**Kick-off: round split brush floor grommet**

Data-room operators feed cooled air under a raised floor and bring cables up through holes in the tiles. Air escapes round the cables, and the cut steel edge damages them. We need a split brush grommet that lines the hole, closes round the cables and can be fitted while they stay connected. Plan for 30,000 a year. It is a mid-priced product, and buyers compare prices.

**Fit**
- Holes are cut with a 4 inch hole saw and measure 102 to 105 mm. Tiles are 32 mm thick, and the whole cut edge must be covered.
- Wherever it sits in the hole, it must rest on at least 12 mm of tile all round. It may be 160 mm across at most.
- It may stand 12 mm above the tile, screw heads included, and reach 45 mm below the tile's top.
- Fitters carry #8 self-drilling screws: 4.2 mm thread, pan head 8.2 mm across.
- Mass: 150 g at most.

**Use**
- One fitter installs and removes it from above, with a screwdriver. Joining it takes no more than 30 N by hand.
- Closed, the seam on top is no wider than 0.5 mm, and the top is level across it within 0.5 mm.
- It takes anything from one 6 mm data cable to a bundle, with at least 4,500 mm² for cables once the seal is pushed aside.
- The air below is at up to 25 Pa. With no cable in place, no more than 5% of the opening may be uncovered. The seal must close again when a cable is withdrawn.

**Loads and surroundings**
- A passing footstep of 800 N on the flange, from a heel 60 mm wide.
- Cables dragging sideways on the lower edge with 100 N.
- Dry indoor air. Nothing in the air stream may shed zinc whiskers.
- Frame and seal materials to UL 94 HB or better.

Processes and suppliers are open.

---

The hole sets the first sizes. A 102 mm hole limits everything below the tile to a little over 100 mm, so I make the skirt 100 mm across at the tile's top. In a 105 mm hole that skirt can sit about 2.7 mm off centre, which puts the edge of the hole up to 55.2 mm from the grommet's axis. The flange must reach 12 mm past that and also leave room for screws that bite into sound steel. A radius of 71.5 mm gives 16 mm of overlap at worst. Screws at radius 61.5 mm then keep about 4 mm of steel between thread and hole.

**Getting round live cables**

The ring has to open, so it is two halves. The question is how they join inside a hole.

Pushing them together sideways is the obvious way. But a 100 mm skirt in a 102 mm hole has only 2 mm of sideways room, too little for a hook with any lead-in. The ring could be closed above the tile and then lowered, but the fitter would be holding two loose halves and the bundle at once. I prefer a vertical slide: one half is screwed down, the cables are laid against it, and the other half comes down beside it.

Two identical halves would save a mould. That fails with a vertical slide. If each half had one upward pin and one socket, turning one half round would still leave its pin pointing up. One joint would need that half to go down and the other would need it to go up. So there is a male half with two pins and a female half with two sockets.

The joint needs room. A round skirt with a 2.2 mm wall has its inside at about 47.8 mm, so any pin inside a 50 mm radius eats into the cable space. I flatten the skirt at the seam, 43 mm from the axis, and put the pins outside the flats, centred at 44.6 mm. The throat becomes 94.3 by 80.3 mm at its narrow lower end, about 6,500 mm². That lost width is the price of the joint.

Each pin is 3.6 by 4.6 mm at the foot and stands on a 2 mm web from the male half. Its square shoulders, 5.5 mm past the seam, stop the ring spreading. The pins taper, with 0.2 mm of play all round when closed, so they run free until the end. A 5.5 mm nose and a 4 mm funnel gather a half that starts up to 4 mm back from the seam or 1.4 mm to one side. Below the flange the seam leans by 3 degrees, so each millimetre of lift opens it by 0.05 mm and the faces don't rub.

The closed ring shouldn't fall apart in the hand. The foot of each web widens to 2.6 mm in a 2.4 mm slot, which springs the socket's lips by 0.1 mm a side over the last 2 mm. I estimate 8 N to close it. The slide is short for its width, so the half must be pressed at the ends of the seam, over the pins. Pressed at its outer edge, it cocks.

For a level top, the male half's foot rings run 0.7 mm under the female half's plate, which stops on them.

**Stopping the air**

A brush alone is weak at its rim. Its filaments run to the centre, so those that crowd together there are spread round a 314 mm circumference at the root. A slit rubber sheet alone leaves wedge-shaped gaps beside a bundle. I use both, with a brush over a thin membrane.

The brush is a bought strip: 0.25 mm flame-retardant nylon in an aluminium channel 4.1 by 3.8 mm, bent to a half ring. Aluminium grows no zinc whiskers. The female brush's edge filaments spread about 15 mm across the seam and cover it. The male brush is sheared along the seam, because the female membrane has to come down past it.

The membrane is TPE of 70 Shore A, with five tear lines in each half and a 5 mm hole in the centre for a single cable. The lines are open out to a radius of 15 mm. Beyond that a 0.25 mm web tears only as far as a bundle needs, up to a round pit at 45 mm. The flaps thicken from 1 to 1.7 mm toward their roots to carry their own weight. A torn line butts shut but doesn't heal, so a grommet that once held a thick bundle will leak more afterwards.

**A flange that can be moulded**

At this volume the frame is injection moulded in ABS; plain HB grades are enough. Flange and skirt in one piece would need an inward-facing groove for the brush, and so a side core in each mould. I split each half into a cover and a base, with the brush and membrane shut in between. All the mouldings then come from straight-pull tools. The male base's parting steps down along the leaning seam so that the core forms its pins. In the female base, pins in the cavity form the sockets and the core forms the recesses above them.

A solid flange 10 mm high would weigh 91 g and sink as it cooled. The cover is therefore a 2.4 mm top with a 2.2 mm rim, and 1.4 mm spokes underneath at 12 degree steps, with the screw bosses in place of two. The spokes stand on the base's 2.2 mm plate, and the plate stands on two foot rings that also close the air's way under the flange. At the screws, posts and pads make a solid column down to the tile.

Eight 2.6 mm studs on each cover pass through membrane and base and are heat-staked. That saves eight fasteners a half, but a worn brush can't be replaced alone.

**Assembly**

The cover lies face down. The brush drops into its seat, the membrane hangs on the studs, the base goes over them, and the studs are melted into recesses that keep their heads 0.2 mm off the tile. The halves are then slid together and checked for level tops and light gaps.

**Check against the brief**

- *Hole and edge:* met. The skirt enters 102 mm and reaches 38 mm down, past the 32 mm tile.
- *Overlap and width:* met, with 16 mm at worst against 12, and 143 mm across against 160. Fully off centre in a 105 mm hole, the inner foot ring keeps only about 1 mm of its width on steel on one side.
- *Height and depth:* met. The flange is 10 mm high. Screw heads seat 8 mm up in 2 mm counterbores and end at about 11 mm, under the 12 allowed. The skirt reaches 38 mm below the tile's top, of 45 allowed.
- *Screws:* met, with 4.5 mm holes for the 4.2 mm thread and 9.5 mm counterbores for the 8.2 mm head.
- *Mass:* met at 125 g of 150: brushes 24 g, membranes about 16 g, ABS the rest.
- *Fitting from above:* met by the slide. To remove it, the fitter takes out two screws a half and lifts the female half first. The 30 N limit is to be tested against my 8 N estimate.
- *Seam:* not yet met. It is 0.2 mm, or 0.4 mm with the joint's play taken up, but the studs also have about 0.13 mm of clearance a side in the bases, so at worst it reaches 0.4 + 2 × 0.13 = 0.66 mm and misses the 0.5 mm limit. A staking jig, not yet drawn, must hold each cover in line with its base within 0.05 mm. The tops are level by design; the step is to be tested on mouldings.
- *Cable space:* met by calculation. The flaps fold along the chords between the pits, which with the flats leaves 5,900 mm². Their roots take 280 × 1.7 ≈ 480, and filaments 14,000 mm³ / 49 mm ≈ 290, which leaves about 5,100 mm² against 4,500. The smallest cable, 6 mm, fills the centre hole.
- *Empty opening:* met. The centre hole is 20 mm² and ten slits add 10 × 12.5 × 0.2 = 25 mm². Play and stud clearance can open the membranes' seam across the throat by about 0.6 × 82 = 49 mm². Together that is 1.4% of the throat, against 5%.
- *Sealing at 25 Pa and closing after a cable is withdrawn:* to be tested. The test must include torn lines and flaps folded long enough to take a set; if they stay open, the membrane needs overlapping flaps or a TPE with less set. Small V gaps remain beside cables. This is neither an airtight seal nor a firestop.
- *Footstep:* to be tested; simple sums leave some margin. 800 / (60 × 23) = 0.58 MPa. The cover's thinnest top, 2.0 mm under the name panel, spans 12.9 mm between spokes: 6 × 0.58 × 12.9² / 8 / 2.0² = 18 MPa. The plate, 1.6 mm at the stud recesses, spans 11.3 mm: 22 MPa. A spoke that steps over the membrane lands on only 5.6 × 1.24 mm = 6.9 mm²: 0.58 × 12.9 × 23 / 6.9 = 25 MPa. ABS yields near 40. Inward of radius 63 mm these spokes have only the soft membrane beneath them and lean on their neighbours, which the sums leave out. The sums also spread the plate's load evenly, though it comes through narrow spokes; both effects must be worked out before release.
- *Cable drag:* 100 N × 36 mm on the half shell gives about 1.5 MPa overall. Local flexing of the skirt is to be tested.
- *Whiskers and flammability:* whiskers are met by the aluminium channel, if the wire inside the brush is ordered in stainless steel. The fitters' screws may be zinc-plated, so their plating needs checking. HB isn't shown yet: ABS and TPE grades must be chosen that are rated at the thicknesses used.
- *Cost:* not costed. It needs four moulds and two brush trims, to be quoted at 30,000 a year and compared with rival prices.

design.py (build123d, millimetres) builds the pieces and their assembly, and ends with product, the parts list, where each made piece names the folder of its shop programs. Its other words: bodies: what moves as one, the first standing still; joins: how the copies of a body hold; joints: a tree, each at 0 in the pose drawn; holds_by: the pair that keeps a setting, or hand, or load; stops: copies that meet at the end of a range; order: each copy with the way it comes from, and how far; show: about six seconds of the product at work; stands: false if it is held, hung or bolted down; mounted: what a wall, door or bench holds; set: formed after fitting; comes_out: pulls right out; bends: pressed aside as the other moves; yearly: how many are made in a year; spec: the ratings, loads, sizes and flows of such a product; tools: tool points with their payload.

FILE: design.py
"""Round split brush grommet for a 4 inch hole in a raised floor tile.

Each half is a cover staked to a base, with a strip brush and a membrane shut in between them.
The female half slides down onto two tapered pins of the male half.
Every piece is built on the +x side of the seam, about the grommet's axis.
"""
from math import asin, cos, degrees, hypot, radians, sin, tan

from build123d import *


# Whole grommet
FLANGE_R = 71.5
FLANGE_H = 10
SKIRT_H = 38  # below the top of the tile
BORE_R = 48.5
WALL = 2.2
DRAFT = 1
END_DRAFT = 0.5  # on the split faces, the blocks and the pins' sides
SEAM = 0.1  # each half stands back from the middle by this
PLAY = 0.2  # between mouldings, a side
LIFT = 14

# Cover
TOP_T = 2.4
RIM_DRAFT = 3
RIM_FILLET = 3
BORE_FILLET = 0.8
ROOT_FILLET = 0.7
SCREW_R, SCREW_ANGLE = 61.5, 50
SCREW_D = 4.5  # clearance for a #8 self-drilling screw
CBORE_D, CBORE_H, CBORE_FILLET = 9.5, 2, 0.5  # seats its pan head, 8.2 across
PANEL_X, PANEL_W, PANEL_L, PANEL_CORNER, PANEL_DEPTH = 59, 12, 47, 3, 0.4
LIP_H = 0.9  # hangs round the bore, and keeps the brush from being drawn inward
BOSS_D, TIE_W, POST_D = 12.5, 7, 8.5  # under the counterbores
RIB_T, RIB_FILLET = 1.4, 0.4  # ring behind the brush, and spokes
SPOKE_PITCH = 12
SPOKE_ANGLES = [SPOKE_PITCH * i for i in (-6, -2, 0, 2, 6)]  # the bosses stand in for two more
STUD_ANGLES = [SPOKE_PITCH * i for i in range(-7, 8, 2)]  # each stud has a spoke too
STUD_D, STUD_R = 2.6, 59  # they pass through membrane and base, and are heat-staked
STUD_PROUD, STUD_CHAMFER, HEAD_D, HEAD_H = 4, 0.4, 4.2, 1.2  # before and after staking

# Bases
PLATE_R = 68.7  # inside the cover's rim
FOOT_H, FOOT_R, FOOT_W = 0.8, 53, 3  # pads and two rings bear on the tile and shut the air's way under the flange
FOOT_LAP = 0.9  # the male rings reach under the female plate, which stops on them, level
STUD_HOLE = 2.7
SPOT_D, SPOT_H = 5.2, 0.6  # sink the studs' heads clear of the tile
END_T = 1.6  # walls that close the flange and cap the brush
SKIRT_R = 50  # at the tile's top; enters a hole of 102 to 105
FLAT_Y = 43  # the skirt is flattened at the seam, so that the joint passes the hole
FLAT_FILLET = 4
SEAM_LEAN = 3  # below the flange
BLOCK_Y, BLOCK_L, BLOCK_CORNER = 49, 12, 3  # holds the socket
RECESS_W = 4.8  # cores the block out above the socket

# Joint: tapered pins with square shoulders, each on a web, in slotted sockets
PIN_X, PIN_Y, PIN_H = 5.5, 44.6, 32.5  # the shoulders stand PIN_X past the seam
PIN_L, PIN_W = 3.6, 4.6  # at the foot
NOSE_H, NOSE_BACK, NOSE_IN = 5.5, 1.3, 0.3  # the shoulders ramp back, the other faces in
FUNNEL_H, FUNNEL_LIP, FUNNEL_END, FUNNEL_SIDE = 4, 2.3, 1.3, 0.6  # the socket's mouth
WEB_T, WEB_H, WEB_TIP = 2, 30, 0.9
WEDGE_H, GRIP = 6, 0.1  # the web's foot springs each lip by GRIP, and holds the joined ring together

# Strip brush, size 3 backing
BACK_R, BACK_LEG, BACK_H, BACK_T = 54, 4.1, 3.8, 0.55
BACK_FILLET = 0.9
CRIMP_L, CRIMP_IN = 1.2, 0.35  # the legs' ends are rolled in on the filaments
TUFTS, ROW_PITCH = 90, 0.9  # in each of two rows
TUFT_W, TUFT_H = 1.4, 0.7
FAN = 16  # the edge filaments spread this far across the seam, and cover it
TIP_RISE = ((-1, 0.2, -0.8, 0.6, 0), (1.8, 3.4, 2.4, 4, 1.5, 2.9, 3.7))  # the tips of the lower row stay about level, those of the upper crowd upward
TIP_SHORT = (1, 3, 2, 4)

# Membrane, TPE of 70 Shore A
SKIN_T, ROOT_T = 1, 1.7  # at the centre and at the flaps' roots, so that they carry their own weight
RIM_T, BEAD_R, BEAD_W, BEAD_H = 0.7, 52.2, 0.8, 0.35  # under the backing; the bead, drawn free, keeps it tight
HEM_R, HEM_T, PINCH = 62.5, 1.4, 0.2  # hangs on the studs; the cover's ring pinches it to the base
NOTCH_R = 56  # the hem is unbroken up to here
STARTER_D = 5  # grips one data cable
SCORES, SCORE_R, SCORE_WEB = 5, 45, 0.25  # tear lines
SCORE_W, SCORE_FLANK = 0.2, 20  # at the floor; degrees a side
SLIT_R, STOP_D = 15, 2  # each is open this far, to start the tear, and ends in a round pit, to stop it

# Worked out
CEILING = FLANGE_H - TOP_T  # in the cover
DECK = FOOT_H + WALL  # top of the base's plate, over the tile
PLATE_Z = SKIRT_H + FOOT_H  # underside of that plate, in the base
DECK_Z = SKIRT_H + DECK
SEAT_R = BACK_R + PLAY
SEAT_X = SEAM + END_T + PLAY
MOUTH_R = BACK_R - BACK_LEG
LIP_R = MOUTH_R - PLAY
BRUSH_ARC = 180 - 2 * degrees(asin(SEAT_X / MOUTH_R))
BRUSH_Z = SKIRT_H + CEILING - BACK_H / 2
BOTTOM = (Align.CENTER, Align.CENTER, Align.MIN)
TOP = (Align.CENTER, Align.CENTER, Align.MAX)


def slope(angle):
    return tan(radians(angle))


def polar(radius, angles, z=0):
    """Places on a circle, each turned to face outward."""
    return Locations(*[Rot(Z=angle) * Pos(radius, 0, z) for angle in angles])


def screws(z=0):
    return polar(SCREW_R, (-SCREW_ANGLE, SCREW_ANGLE), z)


def under(z):
    """The plane at height z, facing down."""
    return Plane((0, 0, z), x_dir=(1, 0, 0), z_dir=(0, 0, -1))


def arc_start(arc):
    """The upright plane from which an arc, centred on +x, is revolved."""
    return Plane.XZ.rotated((0, 0, -arc / 2))


def seam_plane(z, lean):
    """The split face through height z; with a positive lean it falls back on the way down."""
    return Plane((SEAM, 0, z), x_dir=(0, 1, 0), z_dir=(1, 0, slope(lean)))


def half_ring(inner, outer, x):
    """Adds to the open sketch a ring that ends at x."""
    Circle(outer)
    Circle(inner, mode=Mode.SUBTRACT)
    split(bisect_by=Plane.YZ.offset(x))


def flange_outline():
    """Section of the flange's outside, before it is cored out."""
    with BuildSketch() as outline:
        Polygon((BORE_R, 0), (FLANGE_R, 0), (FLANGE_R - FLANGE_H * slope(RIM_DRAFT), FLANGE_H),
                (BORE_R + (TOP_T + LIP_H) * slope(RIM_DRAFT), FLANGE_H), (BORE_R, CEILING - LIP_H), align=None)
        inner, outer = outline.vertices().group_by(Axis.Y)[-1].sort_by(Axis.X)
        fillet(outer, RIM_FILLET)
        fillet(outline.vertices().sort_by_distance(inner)[0], BORE_FILLET)
    return outline.sketch


def make_cover(staked=True):
    rib_h = CEILING - DECK
    rim_r = FLANGE_R - WALL
    stud_l = CEILING - FOOT_H - SPOT_H + (0 if staked else STUD_PROUD)
    with BuildPart() as cover:
        with BuildSketch(arc_start(180)) as shell:
            add(flange_outline())
            corner = (rim_r - CEILING * slope(RIM_DRAFT), CEILING)
            Polygon((0, 0), (rim_r, 0), corner, (LIP_R, CEILING), (LIP_R - LIP_H * slope(RIM_DRAFT), CEILING - LIP_H),
                    (0, CEILING - LIP_H), align=None, mode=Mode.SUBTRACT)
            fillet(shell.vertices().sort_by_distance(corner)[0], ROOT_FILLET)
        revolve(axis=Axis.Z, revolution_arc=180)
        split(bisect_by=seam_plane(FLANGE_H, END_DRAFT))

        # Spokes. Those with a stud step over the membrane's hem; the others bear on the base through its notches
        for angles, step_r in ((STUD_ANGLES, HEM_R), (SPOKE_ANGLES, NOTCH_R)):
            with BuildSketch(under(CEILING)):
                with polar(SEAT_R + RIB_T / 2, angles):
                    Rectangle(rim_r - SEAT_R, RIB_T, align=(Align.MIN, Align.CENTER))
            extrude(amount=rib_h, taper=DRAFT)
            with Locations((0, 0, DECK)):
                Cone(step_r + 3 * PLAY, step_r + 2 * PLAY, HEM_T, align=BOTTOM, mode=Mode.SUBTRACT)

        # Ring that seats the brush and pinches the hem
        with BuildSketch(under(CEILING)):
            half_ring(SEAT_R, SEAT_R + RIB_T, SEAT_X)
        extrude(amount=rib_h - HEM_T + PINCH, taper=DRAFT)

        # Screw bosses, tied to the ring, and counterbores
        with BuildSketch(under(CEILING)):
            with screws():
                Circle(BOSS_D / 2)
                Rectangle(SCREW_R - SEAT_R - RIB_T / 2, TIE_W, align=(Align.MAX, Align.CENTER))
        extrude(amount=CBORE_H + WALL - TOP_T, taper=DRAFT)
        with BuildSketch(under(CEILING)):
            with screws():
                Circle(POST_D / 2)
        extrude(amount=rib_h, taper=DRAFT)
        with BuildSketch(under(FLANGE_H)):
            with screws():
                Circle(CBORE_D / 2)
        extrude(amount=CBORE_H, taper=RIM_DRAFT, mode=Mode.SUBTRACT)
        fillet(cover.edges(Select.LAST).group_by(Axis.Z)[0], CBORE_FILLET)
        post_h = FLANGE_H - CBORE_H - DECK
        with screws(DECK):
            Cone(SCREW_D / 2 + post_h * slope(DRAFT), SCREW_D / 2, post_h, align=BOTTOM, mode=Mode.SUBTRACT)

        # Name panel
        with BuildSketch(under(FLANGE_H)):
            with Locations((PANEL_X, 0)):
                RectangleRounded(PANEL_W, PANEL_L, PANEL_CORNER)
        extrude(amount=PANEL_DEPTH, taper=RIM_DRAFT, mode=Mode.SUBTRACT)

        # Studs, whose ends are melted down to heads under the base
        with polar(STUD_R, STUD_ANGLES, CEILING - stud_l):
            Cone(STUD_D / 2 - stud_l * slope(DRAFT), STUD_D / 2, stud_l, align=BOTTOM)
            if staked:
                Cylinder(HEAD_D / 2, HEAD_H, align=TOP)
        if not staked:
            chamfer(cover.edges().group_by(Axis.Z)[0], STUD_CHAMFER)

        # Round the roots of ribs, bosses and studs
        ceiling = cover.faces().filter_by(Plane.XY).filter_by_position(Axis.Z, CEILING - PLAY / 4, CEILING + PLAY / 4)
        fillet([edge for edge in ceiling.edges() if edge.center().X > 2 * SEAM
                and MOUTH_R < hypot(edge.center().X, edge.center().Y) < SCREW_R + BOSS_D / 2 + PLAY], RIB_FILLET)
    return cover.part


def funnel(inset, height):
    """The skirt's whole form, a cone with two flats; with an inset, the room in it."""
    low = -inset - SKIRT_H * slope(DRAFT)
    high = low + height * slope(DRAFT)
    with BuildPart() as form:
        Cone(SKIRT_R + low, SKIRT_R + high, height, align=BOTTOM)
        with BuildSketch(Plane.YZ):
            Trapezoid(2 * (FLAT_Y + high), height, 90 + DRAFT, align=(Align.CENTER, Align.MIN))
        extrude(amount=FLANGE_R, both=True, mode=Mode.INTERSECT)
        fillet(form.edges().filter_by_position(Axis.Z, 1, height - 1).filter_by(GeomType.LINE, reverse=True), FLAT_FILLET - inset)
    return form.part


def pin(socket):
    """A pin, tapered and with a nose; or the socket that takes it, with a funnel."""
    play = PLAY if socket else 0
    # Height, and how far the shoulders, the far face and the sides stand out from the taper there
    if socket:
        levels = [(0, FUNNEL_LIP, FUNNEL_END, FUNNEL_SIDE), (FUNNEL_H, 0, 0, 0), (PIN_H, 0, 0, 0)]
    else:
        levels = [(0, 0, 0, 0), (PIN_H, 0, 0, 0), (PIN_H + NOSE_H, -NOSE_BACK, -NOSE_IN / 3, -NOSE_IN)]
    with BuildPart() as form:
        for z, near, far, side in levels:
            grow = play - z * slope(DRAFT)
            length = PIN_L + 2 * grow + near + far
            with BuildSketch(Plane.XY.offset(z)) as section:
                with Locations((PIN_X - grow - near, 0)):
                    Rectangle(length, PIN_W + 2 * (play - z * slope(END_DRAFT) + side), align=(Align.MIN, Align.CENTER))
                fillet(section.vertices().group_by(Axis.X)[-1], length / 3)
        loft(ruled=True)
    return form.part


def web(slot):
    """The web from the male half to a pin, with a wedge for a foot and a ridge on top; or the slot for it."""
    def thick(z):
        return WEB_T - 2 * z * slope(END_DRAFT)

    if slot:
        levels = [(z, thick(z) + 2 * PLAY) for z in (0, WEB_H + PLAY)]
    else:
        levels = [(0, WEB_T + 2 * (PLAY + GRIP)), *[(z, thick(z)) for z in (WEDGE_H, WEB_H - WEB_T)], (WEB_H, WEB_TIP)]
    with BuildPart() as form:
        for z, width in levels:
            root = (PLATE_Z - z) * slope(SEAM_LEAN) - WALL / 2
            with BuildSketch(Plane.XY.offset(z)):
                with Locations((root, 0)):
                    Rectangle(PIN_X + PIN_L / 2 - root, width, align=(Align.MIN, Align.CENTER))
        loft(ruled=True)
    return form.part


def make_base(male):
    lean, foot_x = (-SEAM_LEAN, SEAM - FOOT_LAP) if male else (SEAM_LEAN, SEAM + FOOT_LAP)
    with BuildPart() as base:
        # Skirt, with a block at each end; the male half keeps only a post of it
        with BuildSketch(under(PLATE_Z)):
            RectangleRounded(2 * BLOCK_L, 2 * BLOCK_Y, BLOCK_CORNER)
        extrude(amount=PLATE_Z, taper=END_DRAFT)
        if male:
            split(bisect_by=seam_plane(PLATE_Z, lean).offset(WALL), keep=Keep.BOTTOM)
        add(funnel(0, PLATE_Z))
        split(bisect_by=seam_plane(PLATE_Z, lean))

        # Plate, with the feet that bear on the tile
        with BuildSketch(Plane.XY.offset(PLATE_Z)):
            Circle(PLATE_R)
            split(bisect_by=Plane.YZ.offset(SEAM))
        extrude(amount=WALL, taper=DRAFT)
        underside = base.faces().filter_by(Plane.XY).filter_by_position(Axis.Z, SKIRT_H, PLATE_Z + PLAY)[0]
        fillet([edge for edge in underside.edges() if SEAM + PLAY < edge.center().X < SEAT_R], ROOT_FILLET)
        with BuildSketch(under(PLATE_Z)):
            half_ring(PLATE_R - RIB_T, PLATE_R, foot_x)
            half_ring(FOOT_R, FOOT_R + FOOT_W, foot_x)
            with screws():
                Circle(POST_D / 2)
        extrude(amount=FOOT_H, taper=DRAFT)

        # The cables' way through, rounded at both mouths
        way = funnel(WALL, DECK_Z)
        add(way, mode=Mode.SUBTRACT)
        levels = base.edges().group_by(Axis.Z)
        fillet([edge for edge in levels[0] + levels[-1] if way.distance_to(edge.center()) < SEAM], BORE_FILLET)

        # End walls
        with BuildSketch(Plane.XY.offset(DECK_Z)):
            with Locations((SEAM + WALL * slope(DRAFT), MOUTH_R)):
                Rectangle(END_T, PLATE_R - PLAY - MOUTH_R, align=Align.MIN)
            mirror(about=Plane.XZ)
        extrude(amount=CEILING - DECK - PLAY, taper=DRAFT)

        # Holes for the screws and the cover's studs
        with screws(DECK_Z):
            Hole(SCREW_D / 2 + PLAY)
        with polar(STUD_R, STUD_ANGLES, DECK_Z):
            CounterSinkHole(STUD_HOLE / 2, STUD_HOLE / 2 + STUD_CHAMFER, WALL)
        with BuildSketch(Plane.XY.offset(PLATE_Z)):
            with polar(STUD_R, STUD_ANGLES):
                Circle(SPOT_D / 2)
        extrude(amount=SPOT_H, taper=RIM_DRAFT, mode=Mode.SUBTRACT)

        # The joint. Nose and funnel gather a half that starts up to 4 back from the seam
        with Locations((0, PIN_Y), (0, -PIN_Y)):
            if male:
                add([pin(socket=False), web(slot=False)], rotation=(0, 0, 180))
            else:
                add([pin(socket=True), web(slot=True)], mode=Mode.SUBTRACT)
        if not male:
            with BuildSketch(under(DECK_Z)):
                with Locations((0, PIN_Y), (0, -PIN_Y)):
                    Rectangle(2 * (BLOCK_L - WALL), RECESS_W)
            extrude(amount=DECK_Z - PIN_H, taper=DRAFT, mode=Mode.SUBTRACT)
    return base.part


def make_male_base():
    return make_base(male=True)


def make_female_base():
    return make_base(male=False)


def channel(inset):
    """Section of the backing's outside, or with an inset of the room in it."""
    half, back = BACK_H / 2 - inset, BACK_R - inset
    side = [(back, half), (MOUTH_R + CRIMP_L, half), (MOUTH_R, half - CRIMP_IN)]
    with BuildSketch() as section:
        Polygon(*side, *[(r, -z) for r, z in reversed(side)], align=None)
        fillet(section.vertices().group_by(Axis.X)[-1], BACK_FILLET - inset)
    return section.sketch


def make_backing():
    with BuildPart() as backing:
        with BuildSketch(arc_start(BRUSH_ARC)):
            add(channel(0))
            add(channel(BACK_T), mode=Mode.SUBTRACT)
        revolve(axis=Axis.Z, revolution_arc=BRUSH_ARC)
    return backing.part


def tuft(row, i):
    """One bundle of filaments, from the backing's mouth toward the centre, where it is crowded narrow."""
    place = 2 * (i + 0.75 + row / 2) / (TUFTS + 1) - 1  # from -1 to 1 along the backing
    angle = radians(place * BRUSH_ARC / 2)
    root = Vector(cos(angle), sin(angle)) * (MOUTH_R + CRIMP_L / 2) + Vector(0, 0, (row - 0.5) * ROW_PITCH)
    past = FAN * abs(place) ** 3
    aim = Vector(-past, 0, TIP_RISE[row][i % len(TIP_RISE[row])]) - root
    short = TIP_SHORT[i % len(TIP_SHORT)]
    length, tip = aim.length - short, TUFT_W * (short + past) / aim.length
    side = aim.cross(Vector(0, 0, 1))
    with BuildPart(Plane(root, x_dir=side, z_dir=side.cross(aim))) as bundle:
        Wedge(TUFT_W, length, TUFT_H, (TUFT_W - tip) / 2, 0, (TUFT_W + tip) / 2, TUFT_H,
              align=(Align.CENTER, Align.MIN, Align.CENTER))
    return bundle.part


def make_female_filaments():
    with BuildPart() as filaments:
        # The fold in the backing, with its core wire
        with BuildSketch(arc_start(BRUSH_ARC)):
            add(channel(BACK_T))
        revolve(axis=Axis.Z, revolution_arc=BRUSH_ARC)
        add([tuft(row, i) for row in (0, 1) for i in range(TUFTS)])
    return filaments.part


def make_male_filaments():
    """Sheared along the seam, so that the female half's membrane comes down past them."""
    with BuildPart() as filaments:
        add(make_female_filaments())
        split(bisect_by=Plane.YZ.offset(SEAM + PLAY))
    return filaments.part


def score(floor, length):
    """A V groove along x, from the centre out."""
    flare = (ROOT_T - floor) * slope(SCORE_FLANK)
    with BuildPart() as groove:
        with BuildSketch(Plane.YZ):
            Polygon((-SCORE_W / 2, floor), (SCORE_W / 2, floor), (SCORE_W / 2 + flare, ROOT_T),
                    (-SCORE_W / 2 - flare, ROOT_T), align=None)
        extrude(amount=length)
    return groove.part


def make_membrane():
    score_angles = [180 * i / (SCORES + 1) - 90 for i in range(1, SCORES + 1)]
    with BuildPart() as membrane:
        with BuildSketch(arc_start(180)):
            Polygon((STARTER_D / 2, 0), (HEM_R, 0), (HEM_R, HEM_T), (SEAT_R, HEM_T), (BACK_R, RIM_T),
                    (BEAD_R + BEAD_W / 2, RIM_T), (BEAD_R, RIM_T + BEAD_H), (BEAD_R - BEAD_W / 2, RIM_T),
                    (MOUTH_R, RIM_T), (LIP_R, ROOT_T), (SCORE_R, ROOT_T), (STARTER_D / 2, SKIN_T), align=None)
        revolve(axis=Axis.Z, revolution_arc=180)

        # Holes for the studs; notches for the spokes, the screw posts and the base's end walls
        with polar(STUD_R, STUD_ANGLES):
            Hole(STUD_D / 2)
        with BuildSketch():
            with polar(HEM_R, SPOKE_ANGLES):
                SlotOverall(2 * (HEM_R - NOTCH_R), 2 * RIB_T)
        extrude(amount=HEM_T, mode=Mode.SUBTRACT)
        with screws():
            Hole(POST_D / 2 + PLAY)
        with Locations((0, LIP_R + HEM_R / 2), (0, -LIP_R - HEM_R / 2)):
            Box(2 * SEAT_X, HEM_R, 2 * BACK_H, mode=Mode.SUBTRACT)

        # Scores, which a bundle opens as far as it needs; the rest stays shut
        with polar(0, score_angles):
            add([score(SCORE_WEB, SCORE_R), score(0, SLIT_R)], mode=Mode.SUBTRACT)
        with polar(SCORE_R, score_angles, SCORE_WEB):
            Cone(STOP_D / 2, STOP_D / 2 + ROOT_T * slope(SCORE_FLANK), ROOT_T, align=BOTTOM, mode=Mode.SUBTRACT)
    return membrane.part


if __name__ == "__main__":
    cover, backing, membrane = make_cover(), make_backing(), make_membrane()
    female = Location((0, 0, LIFT), (0, 0, 180))
    assembly = Compound(children=[
        Location((0, 0, 0)) * make_male_base(),  # Male base-1
        Location((0, 0, DECK_Z)) * membrane,  # Membrane-1
        Location((0, 0, BRUSH_Z)) * backing,  # Backing-1
        Location((0, 0, BRUSH_Z)) * make_male_filaments(),  # Male filaments-1
        Location((0, 0, SKIRT_H)) * cover,  # Cover-1
        female * make_female_base(),  # Female base-1
        female * Location((0, 0, DECK_Z)) * membrane,  # Membrane-2
        female * Location((0, 0, BRUSH_Z)) * backing,  # Backing-2
        female * Location((0, 0, BRUSH_Z)) * make_female_filaments(),  # Female filaments-1
        female * Location((0, 0, SKIRT_H)) * cover,  # Cover-2
    ])


def half_steps(n, sex):
    """One half is built face down in its cover."""
    return [
        {"put": [f"Cover-{n}"]},
        {"put": [f"Backing-{n}", f"{sex} filaments-1"], "from": [0, 0, -1], "travel": 20},
        {"put": [f"Membrane-{n}"], "from": [0, 0, -1], "travel": 20},
        {"put": [f"{sex} base-1"], "from": [0, 0, -1], "travel": 20}]


def half_copies(n, sex):
    return [copy for step in half_steps(n, sex) for copy in step["put"]]


# The brush maker fills and closes the strip straight, then curves, cuts and trims it
BRUSH = "strip brush, size 3 aluminium backing, half ring of 108, black flame-retardant nylon 0.25, male or female trim"
FILL = {"bought": BRUSH, "material": "PA6", "finish": "#3c3a38 plastic", "grams": 8, "flexible": True}
RISE = PIN_H + NOSE_H + 2 - LIFT  # further up, until the sockets are off the pins

product = {
    "name": "Round split brush floor grommet",
    "yearly": 30000,
    "pieces": {
        "Cover": {"folder": "cover", "material": "ABS", "finish": "#333335 plastic", "set": True},
        "Male base": {"folder": "male_base", "material": "ABS", "finish": "#333335 plastic"},
        "Female base": {"folder": "female_base", "material": "ABS", "finish": "#333335 plastic"},
        "Membrane": {"folder": "membrane", "material": "TPE", "finish": "black rubber"},
        "Backing": {"bought": BRUSH, "material": "aluminium 3003-H14", "finish": "aluminium", "grams": 4},
        "Male filaments": FILL,
        "Female filaments": FILL,
    },
    "bodies": {"male half": half_copies(1, "Male"), "female half": half_copies(2, "Female")},
    "joins": [["Cover-1", "Male base-1", "stake"], ["Cover-2", "Female base-1", "stake"]],
    "joints": [{"name": "lift", "type": "slide", "on": "male half", "moves": "female half", "at": [-PIN_X, 0, PIN_H],
                "axis": [0, 0, 1], "range": [-LIFT, RISE], "comes_out": True, "holds_by": "posed"}],
    "stops": [{"joint": "lift", "at": -LIFT, "between": ["Female base-1", "Male base-1"]}],
    # The female brush's edge filaments come to lie on and among the male's
    "bends": [["Female filaments-1", "Male filaments-1"]],
    "order": [
        *half_steps(1, "Male"),
        {"group": "female half", "steps": half_steps(2, "Female")},
        {"put": ["@female half"], "from": [0, 0, 1], "travel": 50},
    ],
    "show": [
        {"move": {"lift": RISE}, "seconds": 1.5},
        {"move": {"lift": -LIFT}, "seconds": 2},
        {"move": {"lift": -LIFT}, "seconds": 1.5},
        {"move": {"lift": 0}, "seconds": 1},
    ],
    "stands": False,
    "mounted": ["Cover-1"],  # on site two screws clamp each half, cover and base, to the tile
    "spec": {
        "size": [2 * FLANGE_R, 2 * FLANGE_R, SKIRT_H + FLANGE_H + LIFT],
        "grams": 125,
        "mates": [["Male base-1", "floor tile hole 102 to 105"], ["Cover-1", "#8 self-drilling screw"]],
        "loads": [
            {"on": "Cover-1", "newtons": 800, "way": [0, 0, -1], "at": [SCREW_R, 0, SKIRT_H + FLANGE_H]},  # a passing footstep
            {"on": "Male base-1", "newtons": 100, "way": [1, 0, 0], "at": [SKIRT_R - 2 * WALL, 0, WALL]},  # cables drag on the skirt
        ],
        "swap": {"pull": [0, 0, 1], "grip": "Cover-2", "tools": True},
    },
}
